Hi, the regional grid company is putting its substation rounds out to tender, and I want to offer a wheeled inspection robot with a camera mast. It drives the yard by itself, stops at taught points, reads dials (in the rain too) and finds hot joints. Count on 100 a year. The tender goes to the lowest price that meets the sheet, so build cost must stay under €16,000 and all tooling together under €30,000.

It has to turn round in a 900 mm aisle, pass an 800 mm gate, stay under 1 m tall with the cameras at least 650 mm up, and clear 80 mm under the belly. It should do 1.5 m/s, climb 15 degree ramps of any length, and park on them with the power off. Trench covers leave edges of up to 50 mm, and hitting one at full speed mustn't break anything. It lives outdoors in rain and sun, runs 8 hours on a charge at 48 V, and should weigh no more than 70 kg. The docks are already built: two sprung contacts 68 mm apart, 270 mm above the ground, pressing with 30 N each. The cameras must come back to a taught direction within half a degree. People will hit the stop button with 200 N and lean on a camera housing with 150 N. The stop must cut every drive. The customer's fitters change tyres on site with hand tools.

We're a normal machine builder: welding, turning, milling, sheet metal, paint and assembly. Around us are foundries, die casters, forges, plastic and rubber moulders, thermoformers, printing bureaus, extruders, gear cutters, platers, spring makers and board assemblers.

---

**1. What the yard does to the robot**
- The first sum of masses is 80 kg: body 40.2, four legs 18.1, four wheels 14.7, head 6.7. That is 10 over the target, so I size for 80 kg: 785 N, or 196 N a tyre.
- A 15 degree ramp asks 785 × sin 15 = 203 N. On a 133 mm wheel radius that is 6.8 N m from each of four wheels.
- A 50 mm edge at full speed is the worst load on the legs. I estimate 250 N m at a steering shaft, still to be tested.

**2. Turning in 900 mm**
- Front steering at 40 degrees with a 430 mm wheelbase turns at 430 / tan 40 = 512 mm about the rear axle's middle. It doesn't fit.
- Skid steering fits, but drags the tyres sideways. At a friction of 0.8 that is 0.8 × 785 × 0.215 = 135 N m, or about 20 N m a wheel, at every turn.
- So all four wheels steer, 90 degrees each way, and each has its own hub motor (9 N m rated, 27 peak). Turned 44 degrees, they spin the robot within a 790 mm circle.

**3. A leg that leaves the tyre free**
- The steering axis stands over the tyre's middle, so the tyre only twists on its patch: 196 N / 0.15 MPa gives a patch of about 20 mm radius, and 0.8 × 196 × 2/3 × 0.02 = 2 N m. The 0.32 N m servo and 50:1 reducer are rated at 14.
- A fork would add width outside and trap the tyre. One inboard arm passes 7 mm over the tyre instead.
- The arm is milled from 6061-T6 plate. I estimate 180 MPa at its knee on the trench edge, against 240 at yield. Sand-cast A356 would leave little or no margin.
- There are no springs. Sprung legs would add mass and joints that disturb the cameras' aim. The pneumatic tyres give about 4 mm each under their load.
- The shaft runs in two 32005 taper rollers, back to back, with load centres about 36 mm apart: 250 / 0.036 = 6.9 kN, against a static rating near 32. The 25 mm shaft with its 12 mm bore sees 250,000 / 1,453 = 172 MPa, so it is 42CrMo4. A spacer trimmed to length sets the preload, and the reducer carries none of the leg's weight.

**4. A tyre change that leaves the motor shut**
The rim's outer flange is a separate bead ring. With the air out, four cover screws and six ring screws come off, and the tyre slides outward over the hub's cover. Motor, bearings and brake stay sealed.

**5. Weight between the wheels**
- A tyre turned sideways reaches to 225 − 133 = 92 mm from the middle. The hull is 85 mm to each side, which leaves 7.
- The 10 kg battery lies in it. On the deck it would sit 218 mm higher. Two boxes between the wheels hold the four servo drivers.
- The frame is a 6 mm deck of 5052 with four 25 × 2 cross tubes and two side rails, welded.
- Without a firm place for a jack, 80 kg could drop on a fitter at a tyre change. So an 8 mm lifting plate is screwed under the deck at the middle of each side, and stands 28 mm out of the shell. A jack goes under it, where the turning tyres leave 164 mm between them. Slings hook into its two holes, and hang from a spreader so that they clear the shell.
- Half the weight, 392 N, in the middle of the 300 mm between two cross tubes gives 29 N m. I estimate 33 MPa in the deck's edge and rail, against 65 beside a weld in the 5052.

**6. Cameras at 767 mm without a lift**
- A telescopic mast adds a drive and sway for height nobody asks for. A fixed welded one does the job. It leans 45 degrees, which brings the head to 62 mm behind the robot's middle while its foot stays at the back.
- Four posts carry the foot straight to the deck, so none of the mast's load goes into the plastic roof.
- The lidar at the front has posts of its own. The mast hides about 17 degrees behind it, where two ultrasonic sensors watch.

**7. Holding a taught view**
- Pan and tilt each use a stepper and a 50-tooth worm drive. The worm's lead angle is 4.1 degrees and the friction angle at 0.1 is 5.7, so it locks itself at rest. Whether it creeps when shaken is to be tested; if so, the stepper needs a brake.
- A ring encoder reads each output shaft, past the gears. The worm's bracket slides to take out play.
- The pods weigh 3.4 kg. Even 30 mm off balance they ask 1 N m, against 3.5 rated.
- A small wiper clears the zoom camera's window.

**8. Leads through turning joints**
- Pan turns endlessly through an 18-way slip ring. The tilt leads lie in loops above the hollow shaft, which pay out as it turns.
- Each wheel's lead goes down its steering shaft. It twists 90 degrees over 490 mm, or 184 degrees a metre, against 360 rated. A connector in the arm lets a wheel come off alone.

**9. Stop and park**
The button opens a safety relay, which cuts all eleven drives and closes the spring-applied wheel brakes. Each brake holds 14 N m, against 6.8 on the ramp.

**10. Processes that suit 100 a year and €30,000 of tools**
- Shell: vacuum-formed ABS, 3 mm, with 3 degrees of draft. An injection mould of this size would take the whole tooling budget. The side screws have 0.75 mm of play for growth in the sun: 259 mm × 67 millionths × 40 K = 0.7. That leaves nothing for drilling, so the outer holes must become slots.
- Nose and tail: one moulding used twice, from an aluminium tool. Wheel covers: moulded likewise, 400 a year. The nose has 1 degree of draft, the cover's screw wells 2.
- Camera pods: sand-cast A356, milled at rim and front.
- Console and charging box: printed PA12, no tool.
- Hull, skirts, hood, mast: 5052 sheet, laser-cut and bent.
- Hubs, housings, head walls, lifting plates: 6061-T6, turned or milled. Axles: C45.
- Bought: motors, reducers, brakes, bearings, tyres, battery, lidar, cameras, computer.

**11. Assembly and service**
1. Weld the frame; fit mast posts, hull, lifting plates and driver boxes.
2. Build each hub motor on its axle, then tyre, bead ring and cover.
3. Screw axle and steering shaft to the arm, and mate and clip the lead.
4. Fit bearing housings from below, push the legs up, then add nut, key, reducer and limit disc.
5. Fit lidar and electronics, then the battery from below.
6. Fit the skirts. Hold the shell above its seat, plug in its leads, and lower it.
7. Build the head on the bench, screw it to the mast, plug in and screw down.

**12. Check against the brief**
- Aisle 900: met, 790 circle with the wheels turned first.
- Gate 800: met, 624 straight over the lifting plates and 716 with the wheels sideways.
- Height 1 m: met, about 865 with the pods tilted.
- Cameras 650 up: met, 767 level and 695 looking straight down.
- Belly 80: met, 94 under the screw heads, or 90 on loaded tyres.
- 1.5 m/s: met, 800 deg/s × π / 180 × 0.133 m = 1.86.
- 15 degrees: parking met, 6.8 N m against 14. Driving asks 6.8 against 9 rated; the sealed hub's heat on a long ramp is to be tested.
- 50 mm edge: to be tested. The thinnest margin is a cross tube's end, estimated at 93 MPa against 96 beside the weld. That is too thin for an estimate: the tube's 2 mm wall must grow, to a size still to be worked out.
- 8 hours at 48 V: 80 % of 1,680 Wh at an estimated 128 W gives 10.5 on the level; ramps to be tested.
- 70 kg: missed, about 80. The wheel brakes hold 14 N m, twice the ramp's 6.8, and weigh 2.1 kg in all. Brakes of 22 N m would weigh 2.9, so there is little more to gain there. The steering drives must stay: the trench edge's 250 N m, 180 mm above the axle, means 1,390 N, and caught 25 mm off the tyre's middle that twists the leg with 35 N m, near their 40 peak. So a question to the buyer: what weight above 70 would the tender still take?
- Dock: met, contacts 68 apart at 271, or 267 on loaded tyres, on plates 24 high. The docks' 60 N meets 4 × 14 / 0.133 = 421 N of braking.
- Half a degree: 0.02 mm of play at the worm wheel is 0.05 degrees; the whole robot is to be tested.
- 200 N on the button: to be tested. Two ribs stand beside it. The 3 mm ABS roof carries the console, and its bending must be worked out.
- 150 N on a pod: missed. The tilt shaft sees 31 MPa, but with the pods tilted, a front corner stands 96 mm out from the axis, and pressed there it puts 150 × 0.096 = 14.4 N m on the worm wheel, above the drive's 7 peak. Leaned on from the front at its outer end, 165 mm from the pan axis, a pod puts 150 × 0.165 = 24.8 N m on the pan's worm wheel, whose drive has the same 7 peak. The tilt's worm and wheel must grow until they bear 14.4 at rest, and the pan's until they bear 24.8; their sizes are to be worked out, and add weight to the head.
- Stop cuts every drive: met, all eleven.
- Tyres by hand tools: ten hex screws, a jack and a pump. The bead sits 1 mm tight on the rim, so how hard it pulls off is to be tested.
- Rain and sun: to be tested.
- Rounds, dials, hot joints: not shown. Lidar, 25x zoom and thermal camera are aboard; the software is not, and the buyer must name the reading distances for a test.
- Cost and tooling: not costed; quotes must show under €16,000 and €30,000 before release. The formed shell, shared nose and tail, printed boxes and sheet metal serve them.

Still open: without springs, one wheel hangs once the ground twists more than about 16 mm. Two wheels may then carry a ramp alone, at 13.6 N m each: above the motors' 9 rated, and barely within the brakes' 14. The buyer must say how far his ramps twist; past 16 mm, one pair of legs has to rock. A trade-off I accept: the battery's plugs lie under the shell, so changing it means taking off mast and shell.

The model that follows doesn't have the stronger pan and tilt worms, the thicker tubes or the slots yet. I won't release it until all are in, and the buyer has answered on the weight and the ramps.

design.py (build123d, millimetres) builds the pieces and their assembly, and ends with product, the parts list, where each made piece names the folder of its shop programs. Its other words: bodies: what moves as one, the first standing still; joins: how the copies of a body hold; joints: a tree, each at 0 in the pose drawn; couples: gears, screws, belts and cables; rolls: how it runs on the floor; cables: drawn only; order: each copy with the way it comes from, and how far; show: about six seconds of the product at work; along: threaded on before the wire is fixed; bends: pressed aside as the other moves; yearly: how many are made in a year; spec: the ratings, loads, sizes and flows of such a product; drives: what moves each axis; tools: tool points with their payload. Part 1 of 5:

FILE: design.py
"""Wheeled inspection robot: four steered hub-motor wheels, a lidar, and a pan-tilt camera head on a leaning mast.

The nose points to -y and the robot's left side to +x.
"""
import functools
import math

from build123d import *


# ---------------------------------------------------------------- main axes
WHEELBASE, TRACK = 430, 450
TYRE_R = 133
DECK_Z, DECK_T = 312, 6  # the deck's underside is level with the shell's lower edge
DECK_TOP = DECK_Z + DECK_T
PAN_Y, HEAD_Z = 62, 688  # pan axis, and the underside of the head
TILT_H = 79  # tilt axis above the head's underside
STEER_RANGE, TILT_RANGE, WIPE = 90, 90, 70  # pan and the wheels turn without end

PITCH = {2: 0.4, 3: 0.5, 4: 0.7, 5: 0.8, 6: 1.0, 8: 1.25}  # ISO coarse threads
CLEAR = {2: 2.4, 3: 3.4, 4: 4.5, 5: 5.5, 6: 6.6}  # ISO 273 clearance holes
COARSE = {4: 4.8, 5: 5.8, 6: 7}  # the same, coarse series: for bent and welded pieces
SUNK = {3: 6.72, 4: 8.96, 5: 11.2, 6: 13.44}  # ISO 10642 heads
CLINCH_HOLE = {4: 5.4, 5: 6.4}
KEY_W, KEY_SEAT, KEY_WAY = 6, 3.5, 2.8  # DIN 6885 key, its depth in shaft and hub
KEY_SEAT_W = KEY_W - 0.02  # P9: the key is tapped in
CLIP_T, CLIP_GROOVE = 1.2, 1.3  # DIN 471 circlips
CIRCLIPS = {20: (19, 4, 2.6, 3.6), 25: (23.9, 4.4, 3, 4.2)}  # groove, lug, back, gap
ORING_CORD, ORING_GROOVE = 1.5, 2
FOAM, FOAM_GAP = 3, 2  # sponge seals are squeezed by a third
SEAT_47, SEAT_42, SEAT_37 = (d / 2 - 0.01 for d in (47, 42, 37))  # radii of the bearing seats: N7, 0.02 tight


def ring_of(radius, count, start=0):
    return [(radius * math.cos(math.radians(start + k * 360 / count)), radius * math.sin(math.radians(start + k * 360 / count))) for k in range(count)]


def four(x, y):
    return [(x, y), (-x, y), (-x, -y), (x, -y)]


# ---------------------------------------------------------------- shell
SHELL_X, SHELL_Y, ROOF_Z, SHELL_T = 284, 326, 484, 3
SHELL_DRAFT, MOULD_DRAFT = 3, 1
WAIST_Z, WAIST_R, SHOULDER_X = 368, 90, 236  # the flank leans in above its waist
ROOF_Y, BROW_Z = 172, 411  # the roof slopes from here down to the end walls
CORNER_Y, CORNER_ANGLE = 272, 30  # corner facets
SHELL_EDGE_R = 7
SCOOP = [(296, 372), (250, 390, 16), (126, 494), (296, 494)]  # section of the scoop in each flank
SCOOP_SIDES = [(-129, 370), (129, 370), (158, 496), (-158, 496)]
SHELL_SCREW_Y, SHELL_SCREW_H, SHELL_SCREW_HOLE = (-259, -107, 107, 259), 9, 5.5  # the holes let the shell grow in the sun
BLOCK_X, BLOCK_Y, BLOCK_SIZE, BLOCK_BACK, BLOCK_THREAD = 93, 313, 20, -10, 12  # bonded fixing blocks
BLOCK_HOLE, BLOCK_WASHER = 9, (2.65, 7.5, 1.2)  # 2 of play each way under a nylon washer, for the forming's scatter and the shell's growth
NOSE_TIP, NOSE_FRONT_X = -56, 104
NOSE_PLAN = [(187, 10), (181, -17), (NOSE_FRONT_X, NOSE_TIP), (-NOSE_FRONT_X, NOSE_TIP), (-181, -17), (-187, 10)]
NOSE_H, NOSE_T = 97, 3
CHIN_H, CHIN_ARCH, CHIN_Y = 30, 9, -10  # the arched crease under the nose, and where the chin meets its underside
LIGHT_H, LIGHT_W, LIGHT_X, LIGHT_DEEP = 79, 5, 170, 2
NOSE_SCREWS = [(-165, 60), (165, 60), (-70, 14), (70, 14)]
LIGHT_LEAD = (80, LIGHT_H)
ANTENNA_Y = (-47, 77)
ROOF_SLOPE = math.degrees(math.atan2(ROOF_Z - BROW_Z, SHELL_Y - ROOF_Y))

# ---------------------------------------------------------------- frame and hull
TUBE, TUBE_WALL, TUBE_L, TUBE_Y = 25, 2, 460, (-280, -150, 150, 280)
RAIL_W, RAIL_H, RAIL_L, RAIL_UP, RAIL_SEAL_H = 6, 25, 532, 0.5, 19  # a foam strip lies between rail and shell
SHEET, BEND_R = 2, 2
HULL_X, HULL_Y, HULL_Z, HULL_LEAN = 85, 324, 100, 4
HULL_H = DECK_Z - HULL_Z
HULL_FLANGE, HULL_FLANGE_Y = 22, 280
HULL_SCREWS = [(x, y) for x in (-73, 73) for y in (-205, 0, 205)]
BELLY_T = 3
END_H, END_FLANGE, END_SCREW_IN, END_SCREW_H = 210.5, 24, 14, (30, 175)
END_SEAL_W, SKIRT_SEAL = 8, (6, 10)
SONAR_X, SONAR_H, SONAR_D = 56, 150, 16
REAR_SENSOR_H = 100  # two sonars and the dock's beacon sensor under the charging box
BOX_X0, BOX_X1, BOX_Y, BOX_Z = 86, 274, 68, 176  # side box behind each skirt
BOX_FLANGE, BOX_TAB_Z, BOX_FOOT_X = 24, (254, 298), 257
BOX_SCREWS = [(x, y) for x in (110, 235) for y in (-81, 81)]
SKIRT_T, SKIRT_TOP_Y, SKIRT_KNEE_Y, SKIRT_KNEE_Z = 3, 147, 88, 251
SKIRT_FOOT_X, SKIRT_FOOT_Y, SKIRT_FOOT_Z, SKIRT_NECK_Z = 262, 75, 173, 232
SKIRT_SCREWS = [(y, z) for y in (-81, 81) for z in (264, 288)]
LIFT_X, LIFT_W, LIFT_T, LIFT_STEP_X = (244, 312), 120, 8, 271  # lifting plate under each side of the deck; beyond its step it lies 1 lower
LIFT_SCREWS, LIFT_HOLES, LIFT_HOLE_D = [(257, y) for y in (-48, -16, 16, 48)], [(297, -42), (297, 42)], 16
LIFT_NOTCH = (LIFT_W + 2, 2 * LIFT_T + 2)  # in the skirts' upper edges, centred on the deck's underside
CHARGER_X, CHARGER_H, CHARGER_DEEP, CHARGER_T = 75, (134, 202), 44, 3
CHARGER_SCREWS = [(x, h) for x in (-66, 66) for h in (146, 192)]
CONTACT_X, CONTACT_H, CONTACT, CONTACT_SCREW = 34, 168, (44, 24, 3), 13  # charging contacts
CONTACT_SLEEVE_R, CONTACT_WASHER, CONTACT_SPRING = 4, (2.15, 6, 1), (2.15, 4.5, 1)  # a brass sleeve through the wall takes the screw's force and the current
CONTACT_LUG_T, CONTACT_LUG_X, CONTACT_LUG_L = 0.8, 8, 10  # the lead's ring terminal
BATTERY, BATTERY_SCREWS, BATTERY_SOCKET_Y = (120, 400, 150), four(40, 170), 185

# ---------------------------------------------------------------- electrics on the deck
UNITS = {  # length, width, height, place
    "computer": (150, 110, 55, (0, -81)),
    "router": (90, 56, 28, (-165, -100)),
    "converter": (100, 56, 36, (-165, 100)),
    "contactor": (44, 44, 50, (130, 108)),
    "safety relay": (40, 50, 36, (205, 108)),
    "console socket": (72, 20, 36, (0, 306)),
}
UNIT_LUG = 7
DRIVER, DRIVER_X, DRIVER_Y, DRIVER_SCREW = (130, 44, 95), 175, 30, 50
DECK_WINDOW = (135, 104)
DECK_PORT, DECK_PORT_D = (0, -215), 25
HATCH_Y, HATCH, HATCH_R, HATCH_TRIM = 209, (96, 80), 15, (1.5, 4)  # a hand reaches the battery's sockets through it; its edging: wall and lip
DECK_CUTS = [(-81, (100, 88)), (70, (100, 60))]  # over the hull, under computer and power board, to save weight
DSUB_SCREW_X, DSUB_NOSE, DSUB_FLANGE_T, DSUB_HOOD, DSUB_LEAD_H = 31.75, (55.4, 8.4, 6), 3, (56, 15, 22), 31  # IEC 60807 D-sub, shell C
LEAD_X, LEAD_CLIP_Y, LEAD_POST_H, LEAD_CLIP = 223, 62, 55, (10, 10, 1.25)  # the clip that holds each leg's lead: its screw's offset, its width and its wall
BOARD_T, BOARD_POST = 1.6, 8
POWER_BOARD, POWER_BOARD_AT, POWER_BOARD_SCREWS = (130, 90), (0, 70), four(60, 40)
CONTROL_BOARD, CONTROL_BOARD_AT, CONTROL_BOARD_SCREWS = (96, 60), (172, -100), four(43, 25)
STOP_BOARD, STOP_BOARD_AT, STOP_BOARD_SCREWS = (200, 48), (0, -1), four(95, 19) + four(32, 19)
POWER_PLUGS = {"plus": (9, 0), "minus": (-9, 0), "out 1": (56, -19), "out 2": (56, 19), "out 3": (-56, -19), "out 4": (-56, 19), "precharge": (42, 39)}
STOP_PLUGS = {"corner 1": (82, -18), "corner 2": (82, 18), "corner 3": (-82, -18), "corner 4": (-82, 18), "relay": (-54, 18), "supply": (-21, 18), "mast": (4, 18), "coil": (20, 18),
              "battery": (44, 18), "bus": (64, 18), "key": (-48, -17), "outside": (-16, -17), "control": (12, -18)}
CONTROL_PLUGS = {"supply": (-28, 24), "drivers": (-12, 24), "computer": (6, 24), "relay": (24, 24), "sonar 1": (-28, -24), "sonar 2": (-10, -24), "light 1": (8, -24), "light 2": (24, -24),
                 "rear": (43, -5), "battery": (43, 13), "stop board": (-14, 15)}
HEAD_PLUGS = {"supply": (-22, -16), "pan motor": (-46, -16), "tilt motor": (46, -16), "pan encoder": (-46, 16), "tilt encoder": (-30, 16), "zoom": (-8, 16), "thermal": (14, 16)}

# ---------------------------------------------------------------- wheel: (radius, way out along the axle, chamfer)
TYRE_BEAD = [(81.4, 25), (94.5, 25), (97, 31), (103, 35)]  # stretched 1 over the rim, and pinched 1 by the inner cover and by the bead ring
TYRE_WALL, TYRE_SHOULDER, TYRE_CROWN = (112, 35), (121, 30.5), (128, 21)
TYRE_ROOM = [(80, 16), (97, 17, 8), (107, 31, 6), (122, 21, 14), (128.5, 0, 40)]  # half of the air chamber; tubeless
TREAD_COUNT, TREAD_W, TREAD_DEEP, TREAD_ANGLE = 26, 2, 2, 42
TREAD_TAIL, TREAD_TAIL_ANGLE = 24, 70  # each groove runs on across the crown, nearly along the tyre
WHEEL_COVER = [(46.3, 40.5), (46.3, 43), (91.5, 43), (97, 38.5), (108, 38), (108, 36), (96, 36), (90.5, 40.5)]  # a raised face, a bevel and a flat brim
WHEEL_COVER_SCREWS, WHEEL_COVER_BORE = ring_of(87, 4), (3.8, 6)
DOME_R, DOME_BASE, DOME_TOP, DOME_FLANGE_R, DOME_FLANGE = 46, 43, 54, 56, (31, 35)
DOME_BORE_R, DOME_FLOOR, DOME_SCREWS, DOME_THREAD = 27, 46, ring_of(51, 3, 30), 7.2
DOME_ORING_Z, DOME_ORING_R = 34, 25.85
MAGNET_D, MAGNET_T, MAGNET_Z = 6, 3, 45
RIM_W, RIM_BORE = 24, 73
RIM = [(RIM_BORE, -RIM_W, 0.8), (82.4, -RIM_W, 0.5), (82.4, RIM_W, 0.5), (RIM_BORE, RIM_W, 0.8), (RIM_BORE, -14), (70, -14), (70, -19), (RIM_BORE, -19)]
RIM_SCREWS, RIM_THREAD = ring_of(78, 6, 15), 11
RIM_WELL, RIM_WELL_R = (-10, 10), 76.5
VALVE_AT, VALVE_THREAD, VALVE_BORE, VALVE_WAY = ring_of(77.7, 1, 45), 7, 2.5, 8.2  # on the inboard side; its bore opens into the rim's well
SIDE_R, SIDE_OUT, SIDE_IN, SPIGOT_R = 94, 31, 20, RIM_BORE - 0.03  # the hub's side covers
OUTER_R, BEAD_RING_FACE = RIM[1][0] - 0.1, 34.5  # the tyre slides off over the outer cover, once the bead ring is unscrewed
BEAD_RING = [(OUTER_R + 0.05, RIM_W, 0.5), (SIDE_R, RIM_W, 0.5), (SIDE_R, BEAD_RING_FACE, 1), (72, BEAD_RING_FACE, 0.3), (72, SIDE_OUT), (OUTER_R + 0.05, SIDE_OUT)]
BEAD_RING_SCREWS, BEAD_RING_WAY = ring_of(78, 6, 45), 8.2  # its own screws, and the holes that clear the rim screws' heads
SIDE_ORING_Z, SIDE_ORING_R = 22, 71.85
SIDE_POCKET, SIDE_POCKET_DEEP, SIDE_RIB = (30, 67), 8, 8
INNER_COVER = [(SEAT_47, -45, 0.8), (33, -45, 1), (33, -SIDE_OUT), (SIDE_R, -SIDE_OUT, 1), (SIDE_R, -RIM_W, 0.5), (SPIGOT_R, -RIM_W), (SPIGOT_R, -SIDE_IN, 0.4),
               (68.5, -SIDE_IN), (68.5, -22), (21, -22), (21, -24), (SEAT_47, -24)]
OUTER_COVER = [(11, 7), (17, 7, 0.8), (17, SIDE_IN), (SPIGOT_R, SIDE_IN, 0.4), (SPIGOT_R, RIM_W), (OUTER_R, RIM_W, 0.3), (OUTER_R, SIDE_OUT, 0.5), (DOME_BORE_R - 0.03, SIDE_OUT), (DOME_BORE_R - 0.03, 37, 0.5),
               (SEAT_42, 37, 0.5), (SEAT_42, 23), (16, 23), (16, 22), (11, 22)]
BRAKE_FLATS, BRAKE_FLATS_TO = 30, 16  # the flats that drive the brake's disc
ARM_FACE = -69  # the arm's face toward the wheel
CABLE_BORE_R, STEER_BORE_R, LEG_CABLE_D = 5, 6, 7.5  # bores of axle and steering shaft; the second passes the leg's plug
AXLE_FLANGE, POTTING = -61, (-66, -46)  # resin shuts the axle's bore round the lead
AXLE_END, AXLE_KEY_R = 41, 11.025  # 0.05 tight in the stator carrier
AXLE = [(CABLE_BORE_R, ARM_FACE - 3, 2), (10.98, ARM_FACE - 3, 0.5), (10.98, ARM_FACE), (33, ARM_FACE, 0.5), (33, AXLE_FLANGE, 1), (15, AXLE_FLANGE), (15, -36, 0.8), (12.5, -36), (12.5, -10, 0.5), (AXLE_KEY_R, -10), (AXLE_KEY_R, 6, 0.5),
        (10, 6), (10, AXLE_END, 0.5), (CABLE_BORE_R, AXLE_END)]
AXLE_SCREWS = four(17, 17)
AXLE_KEY, AXLE_SLOT, AXLE_SLOT_W = (-9, 5), (-25.5, -10.5), 8  # key, and the slot for the leads
AXLE_CLIP_Z, AXLE_CLIP_R, ENCODER_SCREWS, ENCODER_THREAD = 35.8, 9.5, ring_of(7.5, 2, 90), 4.2
WHEEL_BEARING_Z, WHEEL_SEAL_Z = (-36, 23), -44.5
STATOR_R, STATOR_W, COIL_W, AIR_GAP, MAGNETS_W, SLOTS, POLES = (50, 67), 12, 18, 0.6, 14, 27, 30
CARRIER = [(11, -10, 0.5), (49.97, -10, 0.5), (49.97, STATOR_W), (52, STATOR_W), (52, 14), (47.25, 14), (47.25, 6), (11, 6, 0.5)]
CARRIER_WEB, CARRIER_HUB_R, CARRIER_WINDOWS, CARRIER_WINDOW_D = -4, 17, ring_of(30, 6, 0), 18
BRAKE_R, BRAKE_TOP, BRAKE_SCREWS = 41, 19, ring_of(36.25, 3, 30)
BRAKE_HUB_R, BRAKE_DISC_R, BRAKE_DISCS, BRAKE_LEAD_IN = 19.5, 31.25, [(8.2, 11), (13, 15.8)], 1.2  # two discs on one hub

# ---------------------------------------------------------------- wheel arm: (out from the steering axis, height, radius)
ARM_TOP, ARM_W, ARM_COVER_T, ARM_BACK = 292, 70, 3, -97
ARM = [(ARM_BACK, 100, 4), (ARM_FACE, 100, 4), (ARM_FACE, 172, 40), (-44, 273, 26), (35, 273, 4), (35, ARM_TOP, 2), (-69, ARM_TOP, 32), (ARM_BACK, 165, 60)]
ARM_CHANNEL = [(-93.5, 158, 5.5), (-77.5, 158, 5.5), (-57, 276.5, 17), (-23, 276.5, 5.5), (-23, 288.5, 5.5), (-66, 288.5, 28)]  # cable way
ARM_BAY = [(-82, 198, 5.5), (-66, 198, 5.5), (-51.5, 256, 5.5), (-70, 256, 5.5)]  # widens it round the connector, for a finger
ARM_CHANNEL_DEEP, ARM_CORNER_R = 17.5, 5.2  # the connector lies on this floor, right under the cover
ARM_WELLS = [(150, 197, 40), (256, ARM_TOP, 35)]  # from and to which height the cable way is deeper, and how deep: the lead comes out to the cover and goes back
ARM_POCKETS = [(150, 250, 22.5), (205, 250, 44)]  # the same in the other flank, which stays solid through the knee
ARM_COVER_SCREWS, ARM_COVER_THREAD = [(-83, 116), (-83, 152), (-55, 261), (27, 282)], 8.2
ARM_SLOT_W, ARM_TOP_SLOT, ARM_FOOT_SLOT = 12, (-24.5, -6, 15.5), (-6.5, 158.5, 23)  # where each slot ends, under its flange, and its depth
ARM_SEAT_R, ARM_SEAT_DEEP, ARM_PILOT_R, ARM_PILOT_DEEP, ARM_SCREWS, ARM_THREAD = 32, 1, 11, 3.5, four(16, 16), 14
ARM_DRAIN_X, ARM_DRAIN_D = -85, 4  # from the lowest point of the cable way down through the foot
LEAD_RUN = [(-90.5, TYRE_R), (-62, 283.5)]  # the lead's run up the channel
LEG_PLUG_AT, LEG_PLUG_D, LEG_PLUG_L, LEG_CLIP_L = (1, -25, 96), 11, 28, 10  # the connector: beside that run, out toward the cover, and up it
LEAD_BOW = (-11, 42), -16  # how far out the lead is below the connector, and how far up; how far out at the knee

# ---------------------------------------------------------------- steering: (radius, height above the deck's underside, chamfer)
STEER_FLANGE, STEER_TOP = -8, 53
STEER_BEARING_Z, STEER_BEARING_W, STEER_SEAL_Z = (1, 28), 15, -7.5  # 32005 taper rollers, back to back
STEER_GAP = (STEER_BEARING_Z[0] + STEER_BEARING_W, STEER_BEARING_Z[1])
STEER_HOUSING = [(SEAT_47, STEER_FLANGE, 0.8), (52, STEER_FLANGE, 1), (52, 0), (33, 0), (33, STEER_TOP, 0.8), (SEAT_47, STEER_TOP, 0.5), (SEAT_47, STEER_GAP[1]), (20.5, STEER_GAP[1]), (20.5, STEER_GAP[0]),
                 (SEAT_47, STEER_GAP[0])]
STEER_HOUSING_SCREWS, REDUCER_SCREWS, REDUCER_THREAD = ring_of(42, 4), four(20, 20), 10
STEER_SPACER = [(12.6, STEER_GAP[0], 0.5), (15.5, STEER_GAP[0], 0.3), (15.5, STEER_GAP[1], 0.3), (12.6, STEER_GAP[1], 0.5)]  # faced to suit, so that the bearing nut leaves a light preload
BEARING_NUT_Z, BEARING_NUT_R, BEARING_NUT_H, BEARING_THREAD = STEER_BEARING_Z[1] + STEER_BEARING_W, 19, 7, 51  # DIN 981 KM5
REDUCER_W, REDUCER_FACE, REDUCER_RATIO, REDUCER_BORE_R = 60, -80, 50, 11
REDUCER_TOP, REDUCER_OUT, REDUCER_IN_Z = STEER_TOP + 46, (STEER_TOP - 1, STEER_TOP + 47), STEER_TOP + 23
LIMIT_Z = REDUCER_OUT[1] + 1  # the reducer's sleeve floats on its key, 1 clear of the shoulder below and the limit disc above
STEER_FOOT, STEER_NECK, STEER_END, STEER_END_R, STEER_FLATS = ARM_TOP - ARM_SEAT_DEEP - DECK_Z, -13, 117, 10, 18
LEAD_BUSH_R, LEAD_BUSH_L, LEAD_BUSH_BORE_R, LEAD_BUSH_LIP = 7, 8, 5.7, (9, 3)  # the bush in the shaft's mouth; the leg's plug passes it
STEER_SHAFT = [(STEER_BORE_R, STEER_FOOT, 6), (ARM_SEAT_R - 0.03, STEER_FOOT, 0.3), (ARM_SEAT_R - 0.03, STEER_NECK, 0.5), (15, STEER_NECK), (15, 1, 0.8), (12.5, 1), (12.5, BEARING_THREAD, 0.8),
               (REDUCER_BORE_R - 0.01, BEARING_THREAD), (REDUCER_BORE_R - 0.01, LIMIT_Z, 0.3), (STEER_END_R, LIMIT_Z), (STEER_END_R, STEER_END, 0.7),
               (LEAD_BUSH_R, STEER_END, 0.5), (LEAD_BUSH_R, STEER_END - LEAD_BUSH_L), (STEER_BORE_R, STEER_END - LEAD_BUSH_L)]
STEER_RELIEFS = [(11.35, (BEARING_NUT_Z - 2.5, BEARING_NUT_Z - 0.5)), (9.2, (LIMIT_Z + 2.8, LIMIT_Z + 4.8))]  # behind M25 x 1.5 and M20 x 1
STEER_KEY = (STEER_TOP + 8, STEER_TOP + 40)
SERVO_W, SERVO_L, SERVO_SCREWS = 40, 80, ring_of(23, 2, 45)  # 40 mm servo flange: bolt circle 46, pilot 30, shaft 8
LIMIT_T, LIMIT_R, LIMIT_LUG_R, LIMIT_LUG_ANGLE = 5, 17, 31, 47  # the lug meets the stop screw at 125 degrees
STOP_SCREW_R, STOP_SCREW_DEEP = 30, 9

# ---------------------------------------------------------------- lidar, console and mast
LIDAR_Y, LIDAR_R, LIDAR_Z, LIDAR_TOP, LIDAR_CAP = -209, 51, 461, 535, 12
LIDAR_FLOOR, LIDAR_BASE_R, LIDAR_SEAT_R = 455, 70, LIDAR_R + 0.15
LIDAR_GAP, LIDAR_FOAM = 3.75, 5  # between the roof and the base, closed by foam
LIDAR_ORING_Z, LIDAR_ORING_R = 482, LIDAR_R + 1.15
LIDAR_BASE = [(66, 424), (LIDAR_BASE_R, 424), (LIDAR_BASE_R, 458), (63, 486, 1.5), (LIDAR_SEAT_R, 486, 0.5), (LIDAR_SEAT_R, LIDAR_Z), (10, LIDAR_Z), (10, LIDAR_FLOOR), (66, LIDAR_FLOOR)]
LIDAR_POSTS, LIDAR_SCREWS, POST_D, POST_THREAD = ring_of(38, 3, 30), ring_of(38, 3, 90), 16, 14
CONSOLE_X, CONSOLE_Y, CONSOLE_Z, CONSOLE_T = 110, (200, 336), 474, 3
CONSOLE_SCREWS = [(x, y) for x in (-98, 98) for y in (235, 300)]
CONSOLE_SEAL, CONSOLE_GAP = (5, 1.5), 1  # a foam strip under its front and flanks; four pads set the gap, and the low end stays open to drain
STOP_AT, SWITCH_AT, PANEL_HOLE_D, STOP_DEEP = (-45, 291), (60, 305), 16.2, 26
STOP_RIB = 17  # from the button to the rib on each side of it
RESET_AT, RELEASE_X, SWITCH_DEEP = (30, 305), 75, 24  # the stop's reset button; the brake release is a key switch in the console's back, out of the rain
SERVICE_X, SERVICE_Z = (15, 45), 440  # capped sockets in the console's back: 24 V and hand charger, and Ethernet
CONSOLE_PORT, PORT_D = (0, 290), 22  # cable holes
MAST_SOCKET, MAST_SOCKET_WAY, SOCKET_TAIL, PLUG_L = (0, 150), 26, 15, 44  # M12 connector in the roof, inside the mast's foot
MAST_POSTS = [(x, y) for y in (125, 247) for x in (-62, 62)]
POST_PLAY, POST_PORT_D = 3, 27  # round the rear posts, in the console and in the sloping roof: 2 for the shell, the rest for print and paint
MAST_FOOT_EDGE = POST_D / 2 + POST_PLAY + CONSOLE_T
MAST_FOOT_Z, MAST_FOOT_T, MAST_FOOT_X, MAST_FOOT_Y = ROOF_Z + FOAM_GAP, 6, MAST_POSTS[3][0] + MAST_FOOT_EDGE, (113, MAST_POSTS[3][1] + MAST_FOOT_EDGE)
POST_TIP_D, ROOF_WASHER_T = 12, 2.5  # a washer on each front post holds the roof up against the gasket
GASKET_WINDOW, MAST_PORT_D, FLANGE_PORT_D = (100, 126), 20, 27
MAST_X, MAST_T, MAST_LEAN = 50, 3, 45
MAST_Z0, MAST_Z1 = MAST_FOOT_Z + MAST_FOOT_T, 619
MAST_FRONT_Y, MAST_BACK_Y = 132, (251, 92)
MAST_PLATE, MAST_PLATE_T, MAST_PLATE_R, MAST_PLATE_SCREWS = (140, 134), 6, 10, four(60, 56)

# ---------------------------------------------------------------- head: heights above its underside
NECK_FLANGE_T, NECK_R = 6, 63
NECK_Z = MAST_Z1 + MAST_PLATE_T + NECK_FLANGE_T - HEAD_Z
NECK_FLOOR, NECK_VENT_Z = NECK_Z + 5, -36
NECK_LIP, NECK_GROOVE = (60.5, 2.5), (58, 61.5, 3.5)  # the neck's lip runs in a groove of the head's base, as a labyrinth
NECK_DRAIN_D, NECK_DRAIN_ANGLES, SPINDLE_PILOT_R = 4, (70, 110), 12.5  # at the back, level with the floor
NECK = [(SPINDLE_PILOT_R, NECK_Z), (NECK_R, NECK_Z), (NECK_R, -1.5, 0.5), (NECK_LIP[0], -1.5), NECK_LIP, (NECK_R - 4, NECK_LIP[1]), (NECK_R - 4, NECK_FLOOR), (SPINDLE_PILOT_R, NECK_FLOOR, 0.5)]
HEAD_X, HEAD_Y, HEAD_H, HEAD_CREASE, HEAD_RAKE, HOOD_T, HEAD_R = 64, 78, 150, 50, 3, 3, 7
BASE_T, CHEEK_T, HOOD_GAP = 10, 10, 0.4
CHEEK_X = HEAD_X - CHEEK_T
CHEEK_SCREWS, CHEEK_THREAD, HOOD_SCREWS, COVER_THREAD = four(59, 66), 12, four(59, 50), 8
CHEEK_POCKET, CHEEK_POCKET_Z, CHEEK_POCKET_DEEP = (112, 26), 29, 6
SHAFT_R, SHAFT_CLIP_R, SHAFT_BORE_R = 12.5, 11.95, 6.5  # pan spindle and tilt shaft
SPINDLE_R, SPINDLE_BORE_R = SHAFT_R - 0.01, 7.75  # g6: the bearings slide on; the bore passes the mast's plug
SPINDLE_ORING_Z = NECK_FLOOR - 2.2
HEAD_BEARING_R, HEAD_BEARING_W = SEAT_37, 7  # 6805
SPINDLE_TOP, SPINDLE_SCREWS, PAN_BEARING_Z, PAN_SEAL_Z = 47, ring_of(21, 4, 45), (-33, 3), -42.5
SPINDLE = [(SPINDLE_BORE_R, NECK_Z + 0.2, 0.5), (SPINDLE_PILOT_R - 0.03, NECK_Z + 0.2, 0.5), (SPINDLE_PILOT_R - 0.03, NECK_FLOOR), (28, NECK_FLOOR), (28, NECK_FLOOR + 7, 0.5), (14, NECK_FLOOR + 7),
           (14, PAN_BEARING_Z[0], 0.4), (SPINDLE_R, PAN_BEARING_Z[0]), (SPINDLE_R, SPINDLE_TOP, 0.5), (SPINDLE_BORE_R, SPINDLE_TOP)]
PAN_SPACER = [(12.6, PAN_BEARING_Z[0] + HEAD_BEARING_W, 0.3), (14.2, PAN_BEARING_Z[0] + HEAD_BEARING_W, 0.2), (14.2, PAN_BEARING_Z[1], 0.2), (12.6, PAN_BEARING_Z[1], 0.3)]
PAN_HUB_R, PAN_FLANGE_T, PAN_HUB_SCREWS = 22, 7, ring_of(31, 4, 90 - 25)
PAN_HUB = [(20, -43, 0.5), (24, -43, 0.5), (24, -PAN_FLANGE_T), (37, -PAN_FLANGE_T, 0.5), (37, 0), (PAN_HUB_R - 0.02, 0), (PAN_HUB_R - 0.02, BASE_T, 0.5), (HEAD_BEARING_R, BASE_T, 0.3), (HEAD_BEARING_R, 3), (16.5, 3), (16.5, -26),
           (HEAD_BEARING_R, -26), (HEAD_BEARING_R, -35), (20, -35)]
SLIP_POST, SLIP_POST_H = (0, -42), 40

# worm drive, the same for pan and tilt: the wheel turns about z, the mounting face is z = 0
MODULE, WHEEL_TEETH, WORM_D, BACKLASH, PRESSURE_ANGLE = 1, 50, 14, 0.02, 20
LEAD_ANGLE = math.degrees(math.asin(MODULE / WORM_D))
WORM_LEAD = math.pi * MODULE / math.cos(math.radians(LEAD_ANGLE))
WHEEL_PITCH_R = MODULE * WHEEL_TEETH / 2 / math.cos(math.radians(LEAD_ANGLE))
WORM_X, WORM_Z = WHEEL_PITCH_R + WORM_D / 2, 29
RING_H, WHEEL_TEETH_Z, WHEEL_TOP = 9, 25, 33
WORM_WHEEL = [(SHAFT_R + 0.015, RING_H, 0.5), (18, RING_H, 0.5), (18, WHEEL_TEETH_Z), (WHEEL_PITCH_R + MODULE, WHEEL_TEETH_Z), (WHEEL_PITCH_R + MODULE, WHEEL_TOP), (SHAFT_R + 0.015, WHEEL_TOP, 0.3)]
WHEEL_KEY = (14, 28)
WORM_HALF, WORM_ROOT_R, WORM_ROOT_W, WORM_NECK_R, WORM_RUN_OUT = 9, WORM_D / 2 - 1.25 * MODULE, 0.7, 5.5, 5
WORM_CREST = WORM_HALF - (WORM_D / 2 + MODULE - WORM_NECK_R)  # the thread's ends are chamfered to the root
WORM_BEARING_R, WORM_BEARING_W, WORM_BEARING_Z, WORM_WAY_R = 11, 6, (-44, -29), 9.5  # two 6900, drawn together by the worm's nut until the play is gone
WORM_SHOULDER, WORM_ENDS, WORM_RELIEF = WORM_BEARING_Z[1] + WORM_BEARING_W, (-51, 13), (4.4, (-43.7, -42.2))
WORM_BORE_R, WORM_D_HOLE = 2.75, (-1, 2.52, 2.02)  # the motor's shaft slides in a D hole: where it begins, its radius and its flat
WORM = [(0, WORM_ENDS[0]), (5, WORM_ENDS[0], 0.5), (5, WORM_SHOULDER), (6.5, WORM_SHOULDER), (6.5, -WORM_HALF - WORM_RUN_OUT), (WORM_NECK_R, -WORM_HALF - WORM_RUN_OUT), (WORM_NECK_R, -WORM_HALF),
        (WORM_D / 2 + MODULE, -WORM_CREST), (WORM_D / 2 + MODULE, WORM_CREST), (WORM_NECK_R, WORM_HALF), (WORM_NECK_R, WORM_ENDS[1], 0.3), (0, WORM_ENDS[1])]
WORM_SPACER = [(9.3, WORM_BEARING_Z[0] + WORM_BEARING_W, 0.2), (10.95, WORM_BEARING_Z[0] + WORM_BEARING_W, 0.3), (10.95, WORM_BEARING_Z[1], 0.3), (9.3, WORM_BEARING_Z[1], 0.2)]
BRACKET_BASE, BRACKET_H, BRACKET_CORNER_R, WHEEL_NOTCH_W = 6, 50, 6.5, 10
MOTOR_WALL, BEARING_WALL, BEARING_WALL_W = (19, 24), (WORM_BEARING_Z[0] + 0.1, WORM_SHOULDER + 2), 27  # the outer rings stand 0.1 proud, so that the retainer clamps them
RETAINER_SCREW, RETAINER_THREAD, RETAINER, RETAINER_HOLE_R = 16, 8, (27, 40, 2), 9.8
BRACKET_SCREWS, READER_SCREWS = [(45.5, -14), (45.5, 13)], [(-28, -7), (-28, 7)]
STEPPER_W, STEPPER_L, STEPPER_SCREWS, STEPPER_PILOT_R, STEPPER_SHAFT = 42.3, 48, four(15.5, 15.5), 11, 24  # NEMA 17 flange
HEAD_BOARD, HEAD_BOARD_Z, HEAD_BOARD_SCREWS = (126, 46), 119, four(59, 19)

# pods: x out from the pan axis, y and z from the tilt axis
POD_X, POD_FRONT, POD_BACK, POD_HALF_H, POD_T, POD_R = (66, 165), -72, (70, 56), (66, 53), (5.2, 3.5), 3
POD_PLATE_T, POD_PLATE_IN, POD_PLATE_R, POD_PLAY = 8, 4.2, 4, 0.15
POD_TOP_SCREWS, POD_BACK_SCREWS = (-45, 45), (-35, 35)
TILT_END, TILT_END_R, TILT_FLATS, TILT_RELIEF_R, TILT_SLOT, TILT_SLOT_W = 86, 10, 18, 9.2, (0, 26), 8
TILT_SHAFT = [(SHAFT_BORE_R, -TILT_END, 0.5), (TILT_END_R, -TILT_END, 0.7), (TILT_END_R, -POD_X[0]), (SHAFT_R, -POD_X[0], 0.5), (SHAFT_R, POD_X[0], 0.5), (TILT_END_R, POD_X[0]), (TILT_END_R, TILT_END, 0.7),
              (SHAFT_BORE_R, TILT_END, 0.5)]
TILT_CLIPS, TILT_ORING_X, TILT_ORING_R = (WHEEL_TOP - CHEEK_X, CHEEK_X - CLIP_GROOVE), 62.7, 11.4
TILT_STOP_R, TILT_STOP, TILT_STOP_W, TILT_STOP_DEEP = 30, 95, 6.4, 4  # a screw in the left pod plate runs in an arc of the cheek
WINDOW_X, ZOOM_WINDOW_D, THERMAL_WINDOW_D, WINDOW_T, WINDOW_LAND = 120, 68, 64, 2, 3
WIPER_AT, WIPER_PARK, BLADE = (84, -46), 6, (36, 100)
WIPER_HUB_R, WIPER_HUB_L, WIPER_Z, WIPER_BORE = 5.5, 11, (0.8, 7), 3  # underside and face of the hub
WIPER_SCREWS, WIPER_SCREW_THREAD = [(0, 6.5), (0, 11.5)], 4
LEAF_W, LEAF_T, LEAF_FREE = 6, 0.5, 5  # the arm is a leaf spring, bent 5 degrees further than it sits: 1 N on the blade, 0.07 N m of drag on dry glass
LEAF = [(3.5, WIPER_Z[1]), (20, WIPER_Z[1]), (26, 5.5), (74, 5.5)]
BLADE_PRESS, BLADE_BACK = 0.1, 3.5  # the thin lip folds over as it sweeps
WIPER_THREAD, WIPER_NOSE, WIPER_MOTOR_R, WIPER_MOTOR_L = 8, 5.7, 6, 24
LIGHT_SENSOR_D = 6
SHELF_Z, SHELF_X, SHELF_Y, SHELF_LEG = -30, 142, 28, 26  # camera bracket
SHELF_SCREWS, CAMERA_SCREWS = [(-18, -47), (18, -47)], [(WINDOW_X, -18), (WINDOW_X, 18)]


# ================================================================ sketches and tools that many pieces share
UP = (Align.CENTER, Align.CENTER, Align.MIN)
DOWN = (Align.CENTER, Align.CENTER, Align.MAX)


def lean(angle):
    return math.tan(math.radians(angle))


def outline(points, plane=Plane.XY):
    """A polygon of (x, y) or (x, y, corner radius)."""
    with BuildSketch(plane) as sketch:
        with BuildLine():
            Polyline(*[p[:2] for p in points], close=True)
        make_face()
        for x, y, radius in (p for p in points if len(p) > 2 and p[2]):
            fillet(sketch.vertices().sort_by_distance((x, y, 0))[0], radius)
    return sketch.sketch


def chamfered(profile):
    """The corners of a turned profile of (r, z) or (r, z, chamfer)."""
    corners = []
    for before, p, after in zip(profile[-1:] + profile, profile, profile[1:] + profile[:1]):
        for q in (before, after) if len(p) > 2 else (None,):
            f = p[2] / math.dist(p[:2], q[:2]) if q else 0
            corners.append((p[0] + (q[0] - p[0]) * f, p[1] + (q[1] - p[1]) * f) if q else p)
    return corners


def half_section(profile):
    return outline(chamfered(profile), Plane.XZ)


def band(r0, r1, z0, z1):
    """The half section of a plain ring or groove."""
    return half_section([(r0, z0), (r1, z0), (r1, z1), (r0, z1)])


def inset(points, by):
    """A polygon with every side moved inward."""
    area = sum(a[0] * b[1] - b[0] * a[1] for a, b in zip(points, points[1:] + points[:1]))
    return [(*beside(a, p, b, math.copysign(1, area) * by), *(r - by for r in p[2:])) for a, p, b in zip(points[-1:] + points, points, points[1:] + points[:1])]


def beside(before, p, after, by):
    """Where the corner p goes when both of its sides move to their left."""
    a, b = (math.atan2(v[1] - u[1], v[0] - u[0]) for u, v in ((before, p), (p, after)))
    reach = by / (1 + math.cos(b - a))
    return p[0] - reach * (math.sin(a) + math.sin(b)), p[1] + reach * (math.cos(a) + math.cos(b))


def folded(path, plane, t=SHEET, r=BEND_R):
    """The section of a bent sheet: one face runs along the path, and the metal lies to its left."""
    ends = [(2 * path[0][0] - path[1][0], 2 * path[0][1] - path[1][1]), *path, (2 * path[-1][0] - path[-2][0], 2 * path[-1][1] - path[-2][1])]
    near, far = [], []
    for a, p, b in zip(ends, path, ends[2:]):
        turn = round((p[0] - a[0]) * (b[1] - p[1]) - (p[1] - a[1]) * (b[0] - p[0]), 6)
        near.append((*p, 0 if not turn else r + t * (turn > 0)))
        far.append((*beside(a, p, b, t), 0 if not turn else r + t * (turn < 0)))
    return outline(near + far[::-1], plane)


def at(point, way=(0, 0, 1)):
    """A place whose z points along way: a screw's head, or the mouth of a hole."""
    return Plane(origin=point, z_dir=way).location


def on(points, z, way=1):
    return [at((x, y, z), (0, 0, way)) for x, y in points]


@functools.cache
def tapped(d, depth):
    """A blind tapped hole, with the run-out of its tap drill."""
    with BuildPart() as hole:
        Cylinder(d / 2, depth, align=DOWN)
        Cylinder((d - PITCH[d]) / 2, depth + 2 * PITCH[d], align=DOWN)
    return hole.part


@functools.cache
def countersunk(d, depth):
    with BuildPart() as hole:
        revolve(half_section([(0, 1), (SUNK[d] / 2 + 1, 1), (CLEAR[d] / 2, (CLEAR[d] - SUNK[d]) / 2), (CLEAR[d] / 2, -depth), (0, -depth)]), Axis.Z)
    return hole.part


def o_ring_groove(z):
    return z - ORING_GROOVE / 2, z + ORING_GROOVE / 2


def slot_on_shaft(span, width, floor):
    """The floor of a round-ended slot in a shaft along z; it opens toward +x."""
    with BuildSketch(Plane.YZ.offset(floor)) as slot:
        with Locations((0, sum(span) / 2)):
            SlotOverall(span[1] - span[0], width, rotation=90)
    return slot.sketch


def keyway(radius):
    return outline([(0, -KEY_W / 2), (radius + KEY_WAY, -KEY_W / 2), (radius + KEY_WAY, KEY_W / 2), (0, KEY_W / 2)])


def two_flats(radius, across, plane=Plane.XY):
    with BuildSketch(plane) as sketch:
        Circle(radius)
        Rectangle(across, 2 * radius + 2, mode=Mode.INTERSECT)
    return sketch.sketch


def roof_z(y):
    return ROOF_Z - max(abs(y) - ROOF_Y, 0) * lean(ROOF_SLOPE)


def roof_at(x, y, under=0):
    """A place on the roof, square to it."""
    slope = math.radians(ROOF_SLOPE) * (abs(y) > ROOF_Y)
    return at((x, y, roof_z(y)), (0, math.copysign(math.sin(slope), y), math.cos(slope))) * Pos(0, 0, -under)


HALF_TURNS = [Rot(0, 0, 0), Rot(0, 0, 180)]
FLANK = Pos(SHELL_X, 0, DECK_Z) * Rot(0, -SHELL_DRAFT, 0)  # the shell's left wall
BOW = Pos(0, -SHELL_Y, DECK_Z) * Rot(-SHELL_DRAFT, 0, 0)  # its front wall
STEM = Pos(0, -HULL_Y, HULL_Z) * Rot(-HULL_LEAN, 0, 0)  # the hull's front face
SHELL_SCREWS = [turn * FLANK * at((0, y, SHELL_SCREW_H), (1, 0, 0)) for turn in HALF_TURNS for y in SHELL_SCREW_Y]
SHELL_HOLES = [  # place and diameter
    *[(place, SHELL_SCREW_HOLE) for place in SHELL_SCREWS],
    *[(turn * BOW * at((x, 0, h), (0, -1, 0)), 4) for turn in HALF_TURNS for x, h in NOSE_SCREWS],
    *[(turn * BOW * at((LIGHT_LEAD[0], 0, LIGHT_LEAD[1]), (0, -1, 0)), 6) for turn in HALF_TURNS],
    *[(roof_at(x, y), 4) for x, y in CONSOLE_SCREWS],
    *[(roof_at(x, y), POST_TIP_D + 4) for x, y in MAST_POSTS[:2]],
    *[(roof_at(x, y), POST_PORT_D) for x, y in MAST_POSTS[2:]],
    (roof_at(*CONSOLE_PORT), PORT_D),
    (roof_at(*MAST_SOCKET), PANEL_HOLE_D),
    *[(roof_at(0, y), 12.5) for y in ANTENNA_Y],
]


# ================================================================ shell
@functools.cache
def shell_form(wall):
    """The shell as one solid, wall inside its outer face; the forming tool is its inside."""
    low, draft = DECK_Z - 20, lean(SHELL_DRAFT)
    flank = [(SHELL_X + 20 * draft, low), (SHELL_X - (WAIST_Z - DECK_Z) * draft, WAIST_Z, WAIST_R), (SHOULDER_X, ROOF_Z)]
    end_wall = (BROW_Z - DECK_Z) / (1 - draft * lean(ROOF_SLOPE))
    roof = [(SHELL_Y + 20 * draft, low), (SHELL_Y - end_wall * draft, DECK_Z + end_wall), (ROOF_Y, ROOF_Z)]
    both = lambda half: half + [(-p[0], *p[1:]) for p in half[::-1]]
    with BuildPart() as form:
        extrude(outline(inset(both(flank[:2] + [(2 * SHOULDER_X - flank[1][0], 2 * ROOF_Z - WAIST_Z)]), wall), Plane.XZ), amount=SHELL_Y + 10, both=True)
        extrude(outline(inset(both(roof), wall), Plane.YZ), amount=SHELL_X + 10, both=True, mode=Mode.INTERSECT)
        for sx, sy in four(1, 1):
            facing = (sx * math.sin(math.radians(CORNER_ANGLE)), sy * math.cos(math.radians(CORNER_ANGLE)), draft)
            split(bisect_by=Plane((sx * SHELL_X, sy * CORNER_Y, DECK_Z), z_dir=facing).offset(-wall), keep=Keep.BOTTOM)
        with BuildPart(mode=Mode.PRIVATE) as scoop:
            extrude(outline(inset(SCOOP, -wall), Plane.XZ), amount=200, both=True)
            extrude(outline(inset(SCOOP_SIDES, -wall), Plane.YZ), amount=400, both=True, mode=Mode.INTERSECT)
            fillet(scoop.edges().filter_by(lambda e: e.center().X < 290 and e.center().Z < 490 and abs(e.center().Y) > 1), SHELL_EDGE_R - SHELL_T + wall)
        with Locations(*HALF_TURNS):
            add(scoop.part, mode=Mode.SUBTRACT)
        creases = form.edges().filter_by(lambda e: e.center().Z > low + wall + 1 and is_crease(form.part, e))
        fillet(creases, SHELL_EDGE_R - wall)
    return form.part


def is_crease(solid, edge):
    a, b = (face.normal_at(edge @ 0.5) for face in solid.faces() if any(edge.is_same(e) for e in face.edges()))
    return a.get_angle(b) > 2


def lidar_opening(gap):
    """The roof's opening keeps its gap to the lidar's base, which narrows where the roof is high."""
    (r0, z0), (r1, z1, _) = LIDAR_BASE[2:4]
    radius = lambda v: r0 + gap - max(roof_z(LIDAR_Y + v * r1) - LIDAR_FOAM - z0, 0) * (r0 - r1) / (z1 - z0)
    with BuildSketch(Plane.XY.offset(BROW_Z)) as opening:
        with BuildLine():
            Spline(*[(u * radius(v), LIDAR_Y + v * radius(v)) for u, v in ring_of(1, 36, -90)], periodic=True)
        make_face()
    return opening.sketch


def make_lidar_seal():
    with BuildPart() as seal:
        extrude(lidar_opening(LIDAR_GAP), amount=ROOF_Z - BROW_Z + 1)
        extrude(lidar_opening(LIDAR_GAP - LIDAR_FOAM), amount=ROOF_Z - BROW_Z + 1, mode=Mode.SUBTRACT)
        add(shell_form(0), mode=Mode.INTERSECT)
        with Locations((0, 0, SHELL_T - LIDAR_FOAM)):
            add(shell_form(SHELL_T), mode=Mode.SUBTRACT)
    return seal.part


def make_shell():
    with BuildPart() as shell:
        add(shell_form(0))
        add(shell_form(SHELL_T), mode=Mode.SUBTRACT)
        split(bisect_by=Plane.XY.offset(DECK_Z))
        extrude(lidar_opening(LIDAR_GAP), amount=ROOF_Z - BROW_Z + 1, mode=Mode.SUBTRACT)
        for d in sorted({d for _, d in SHELL_HOLES}):
            with Locations(*[place for place, size in SHELL_HOLES if size == d]):
                Cylinder(d / 2, 4 * SHELL_T, mode=Mode.SUBTRACT)
    return shell.part


def nose_form(wall):
    """The nose as one solid, wall inside its outer face; it runs on behind the shell's face."""
    width, back, draft = NOSE_PLAN[0][0] + 8, NOSE_PLAN[0][1], lean(MOULD_DRAFT)
    sag = CHIN_ARCH * (width / NOSE_FRONT_X) ** 2
    with BuildPart() as form:
        extrude(outline(inset(NOSE_PLAN, wall)), amount=NOSE_H + 1, dir=(0, 0, 1))
        side = [(y, z) for y in (back + 4, NOSE_TIP - 4) for z in (-y * draft, NOSE_H + y * draft)]
        extrude(outline(inset(side[:2] + side[:1:-1], wall), Plane.YZ), amount=width, both=True, mode=Mode.INTERSECT)
        for y, crown, drop in ((NOSE_TIP, CHIN_H + CHIN_ARCH + 1.3 * wall, sag), (CHIN_Y, 1.3 * wall - 1, 1)):
            with BuildSketch(Plane.XZ.offset(-y)):
                with BuildLine():
                    ThreePointArc((-width, crown - drop), (0, crown), (width, crown - drop))
                    Polyline((width, crown - drop), (width, -30), (-width, -30), (-width, crown - drop))
                make_face()
        loft(ruled=True, mode=Mode.SUBTRACT)
    return form.part


def light_plan(deep, proud=1):
    """The strip of the nose's front that the light takes up."""
    with BuildSketch(Plane.XY.offset(LIGHT_H)) as plan:
        add(outline(inset(NOSE_PLAN, -proud)))
        add(outline(inset(NOSE_PLAN, deep)), mode=Mode.SUBTRACT)
        with Locations((0, -60)):
            Rectangle(2 * LIGHT_X, 100, mode=Mode.INTERSECT)
    return plan.sketch


NOSE_LEAD = at((LIGHT_LEAD[0], NOSE_TIP + LIGHT_DEEP, LIGHT_LEAD[1]), (0, -1, 0))

def nose_room():
    """The hollow of the nose, round its screw bosses and the back of the light's groove."""
    with BuildPart(mode=Mode.PRIVATE) as boss:
        revolve(half_section([(1.5, 0), (3.4, 0), (3.4 + 40 * lean(MOULD_DRAFT), 40), (1.1, 40)]), Axis.Z)
    with BuildPart() as room:
        add(nose_form(NOSE_T))
        with Locations(*[at((x, 0, h), (0, -1, 0)) for x, h in NOSE_SCREWS]):
            add(boss.part, mode=Mode.SUBTRACT)
        extrude(light_plan(LIGHT_DEEP + 2.2), amount=LIGHT_W / 2 + 1.5, both=True, mode=Mode.SUBTRACT)
    return room.part


def nose_outside():
    with BuildPart() as outside:
        add(nose_form(0))
        extrude(light_plan(LIGHT_DEEP), amount=LIGHT_W / 2, both=True, mode=Mode.SUBTRACT)
    return outside.part


def make_nose():
    """Serves as the tail too."""
    with BuildPart() as nose:
        add(nose_outside())
        add(nose_room(), mode=Mode.SUBTRACT)
        split(bisect_by=Plane.XZ)
        with Locations(NOSE_LEAD):
            Hole(2, 4)
    return nose.part


def make_light_strip():
    with BuildPart() as strip:
        extrude(light_plan(LIGHT_DEEP, 0), amount=LIGHT_W / 2 - 0.2, both=True)
    return strip.part


BLOCK_FACE = SHELL_Y - SHELL_T / math.cos(math.radians(SHELL_DRAFT)) - (DECK_T + BLOCK_SIZE / 2) * lean(SHELL_DRAFT) - BLOCK_Y - 0.05


def make_fixing_block():
    slope = BLOCK_SIZE / 2 * lean(SHELL_DRAFT)
    with BuildPart() as block:
        extrude(outline([(BLOCK_BACK, -BLOCK_SIZE / 2), (BLOCK_FACE + slope, -BLOCK_SIZE / 2), (BLOCK_FACE - slope, BLOCK_SIZE / 2), (BLOCK_BACK, BLOCK_SIZE / 2)], Plane.YZ), amount=BLOCK_SIZE / 2, both=True)
        with Locations(at((0, 0, -BLOCK_SIZE / 2), (0, 0, -1))):
            add(tapped(5, BLOCK_THREAD), mode=Mode.SUBTRACT)
    return block.part


SERVICE_SOCKETS = [at((x, CONSOLE_Y[1], SERVICE_Z), (0, 1, 0)) for x in SERVICE_X]
RELEASE = at((RELEASE_X, CONSOLE_Y[1], SERVICE_Z), (0, 1, 0))
CONSOLE_SEAT = Pos(0, CONSOLE_Y[0], roof_z(CONSOLE_Y[0])) * Rot(-ROOF_SLOPE, 0, 0) * Pos(0, 0, CONSOLE_GAP)


def make_console():
    """The dark housing on the rear slope: it carries the stop button, switches and service sockets, and closes the gap under the mast's foot."""
    y0, y1 = CONSOLE_Y
    with BuildPart() as console:
        with Locations((0, (y0 + y1) / 2, CONSOLE_Z)):
            Box(2 * CONSOLE_X, y1 - y0, CONSOLE_Z - BROW_Z - 1, align=DOWN)
        fillet(console.edges().filter_by(lambda e: e.center().Z > BROW_Z + 2), 3)
        with Locations((0, (ROOF_Y + MAST_FOOT_Y[1]) / 2 + 2, ROOF_Z)):
            Box(2 * MAST_FOOT_X, MAST_FOOT_Y[1] - ROOF_Y - 4, 30, align=DOWN)
        with Locations((0, (y0 + y1) / 2 + 4, CONSOLE_Z - CONSOLE_T)):
            Box(2 * (CONSOLE_X - CONSOLE_T), y1 - y0 - 2 * CONSOLE_T - 8, 70, align=DOWN, mode=Mode.SUBTRACT)
        with Locations((0, (ROOF_Y + MAST_FOOT_Y[1]) / 2 - CONSOLE_T, MAST_FOOT_Z)):
            Box(2 * (MAST_FOOT_X - CONSOLE_T), MAST_FOOT_Y[1] - ROOF_Y, 40, align=DOWN, mode=Mode.SUBTRACT)
        for x, y in CONSOLE_SCREWS:
            with Locations((x, y + 3, CONSOLE_Z - 1)):
                Box(2 * (CONSOLE_X - abs(x)) - 2, 20, 60, align=DOWN)
        with Locations(*[(STOP_AT[0] - STOP_RIB, STOP_AT[1] + way * STOP_RIB, CONSOLE_Z - 1) for way in (1, -1)]):
            Box(2 * (CONSOLE_X + STOP_AT[0] - STOP_RIB) - 2, CONSOLE_T, 60, align=DOWN)
        split(bisect_by=Plane(CONSOLE_SEAT))
        with Locations(*[roof_at(x, y) for x, y in CONSOLE_SCREWS]):
            Cylinder(4, 2 * CONSOLE_GAP, align=UP)
        with Locations(*[roof_at(x, y) * Rot(180, 0, 0) for x, y in CONSOLE_SCREWS]):
            Hole(1.4, 13)
        with Locations(*on((STOP_AT, SWITCH_AT, RESET_AT), CONSOLE_Z), *SERVICE_SOCKETS, RELEASE):
            Hole(PANEL_HOLE_D / 2, CONSOLE_T)
    return console.part


def make_console_seal():
    w, t = CONSOLE_SEAL
    start, end = ((y - CONSOLE_Y[0]) / math.cos(math.radians(ROOF_SLOPE)) for y in (ROOF_Y + 5, SHELL_Y - 10))
    with BuildPart() as seal:
        extrude(outline([(MAST_FOOT_X - w, start), (MAST_FOOT_X, start), (MAST_FOOT_X, 0), (CONSOLE_X, 0, 3), (CONSOLE_X, end), (CONSOLE_X - w, end), (CONSOLE_X - w, w), (MAST_FOOT_X - w, w)]), amount=t / 2, both=True)
    return seal.part


# ================================================================ frame
DECK_X = SHELL_X - (SHELL_T + RAIL_W + FOAM_GAP) / math.cos(math.radians(SHELL_DRAFT)) - DECK_T * lean(SHELL_DRAFT)
CORNER_AT = [(TRACK / 2, -WHEELBASE / 2), (TRACK / 2, WHEELBASE / 2), (-TRACK / 2, -WHEELBASE / 2), (-TRACK / 2, WHEELBASE / 2)]
UNIT_SCREWS = [(x + side * (length / 2 + UNIT_LUG), y) for length, _, _, (x, y) in UNITS.values() for side in (-1, 1)]
BOARDS = ((POWER_BOARD_AT, POWER_BOARD_SCREWS), (CONTROL_BOARD_AT, CONTROL_BOARD_SCREWS), (STOP_BOARD_AT, STOP_BOARD_SCREWS))
BOARD_POSTS = [(x + u, y + v) for (x, y), screws in BOARDS for u, v in screws]
DECK_POSTS = MAST_POSTS + [(x, LIDAR_Y + y) for x, y in LIDAR_POSTS]
LEAD_POSTS = [(math.copysign(LEAD_X + LEAD_CLIP[0], x), math.copysign(LEAD_CLIP_Y, y)) for x, y in CORNER_AT]
DECK_TAPS = {
    3: BOARD_POSTS + LEAD_POSTS,
    4: UNIT_SCREWS,
    5: [(x + u, y + v) for x, y in CORNER_AT for u, v in STEER_HOUSING_SCREWS] + [(side * x, y) for side in (1, -1) for x, y in BOX_SCREWS + LIFT_SCREWS],
}


def deck_plan():
    end = SHELL_Y - SHELL_T - FOAM_GAP - DECK_T / 2 * lean(SHELL_DRAFT)
    corner = [(DECK_X, CORNER_Y + 0.6, 2), (DECK_X - (end - CORNER_Y - 0.6) / lean(CORNER_ANGLE), end, 8)]
    half = [(x, -y, r) for x, y, r in corner[::-1]] + corner
    return half + [(-x, -y, r) for x, y, r in half]


def make_deck_seal():
    """Between the deck's end and the shell; the shell's four corners stay open downward, to drain and breathe."""
    with BuildPart() as seal:
        with BuildSketch():
            add(outline(inset(deck_plan(), -FOAM)))
            add(outline(deck_plan()), mode=Mode.SUBTRACT)
            split(bisect_by=Plane.XZ.offset(RAIL_L / 2 + 0.5))
        extrude(amount=DECK_T)
    return seal.part


def hatch_plan(more=0):
    with BuildSketch() as plan:
        with Locations((0, HATCH_Y)):
            RectangleRounded(*(size + 2 * more for size in HATCH), HATCH_R + more)
    return plan.sketch


def make_hatch_edging():
    wall, lip = HATCH_TRIM
    with BuildPart() as edging:
        extrude(Pos(0, 0, -wall) * (hatch_plan(lip) - hatch_plan(-wall)), amount=DECK_T + 2 * wall)
        extrude(hatch_plan(2 * lip) - hatch_plan(), amount=DECK_T, mode=Mode.SUBTRACT)
    return edging.part


def make_deck():
    with BuildPart() as deck:
        with BuildSketch():
            add(outline(deck_plan()))
            with Locations(*CORNER_AT):
                Circle(STEER_HOUSING[3][0] + 0.4, mode=Mode.SUBTRACT)
            with Locations((DRIVER_X, 0), (-DRIVER_X, 0)):
                RectangleRounded(*DECK_WINDOW, 12, mode=Mode.SUBTRACT)
            add(hatch_plan(), mode=Mode.SUBTRACT)
            for y, size in DECK_CUTS:
                with Locations((0, y)):
                    RectangleRounded(*size, 12, mode=Mode.SUBTRACT)
            for d, places in [(DECK_PORT_D, [DECK_PORT]), (COARSE[5], HULL_SCREWS), (BLOCK_HOLE, four(BLOCK_X, BLOCK_Y)), *DECK_TAPS.items()]:
                with Locations(*places):
                    Circle(d / 2, mode=Mode.SUBTRACT)
        extrude(amount=DECK_T)
        with Locations(*on(DECK_POSTS, 0, -1)):
            add(countersunk(6, DECK_T), mode=Mode.SUBTRACT)
    return deck.part


def make_cross_tube():
    with BuildPart() as tube:
        with BuildSketch(Plane.YZ):
            Rectangle(TUBE, TUBE)
            Rectangle(TUBE - 2 * TUBE_WALL, TUBE - 2 * TUBE_WALL, mode=Mode.SUBTRACT)
        extrude(amount=TUBE_L / 2, both=True)
    return tube.part


RAIL_SCREWS = [at((RAIL_W / 2, y, SHELL_SCREW_H - RAIL_UP), (1, 0, 0)) for y in SHELL_SCREW_Y]


def make_side_rail():
    with BuildPart() as rail:
        Box(RAIL_W, RAIL_L, RAIL_H, align=UP)
        with Locations(*RAIL_SCREWS):
            Hole(2)
    return rail.part
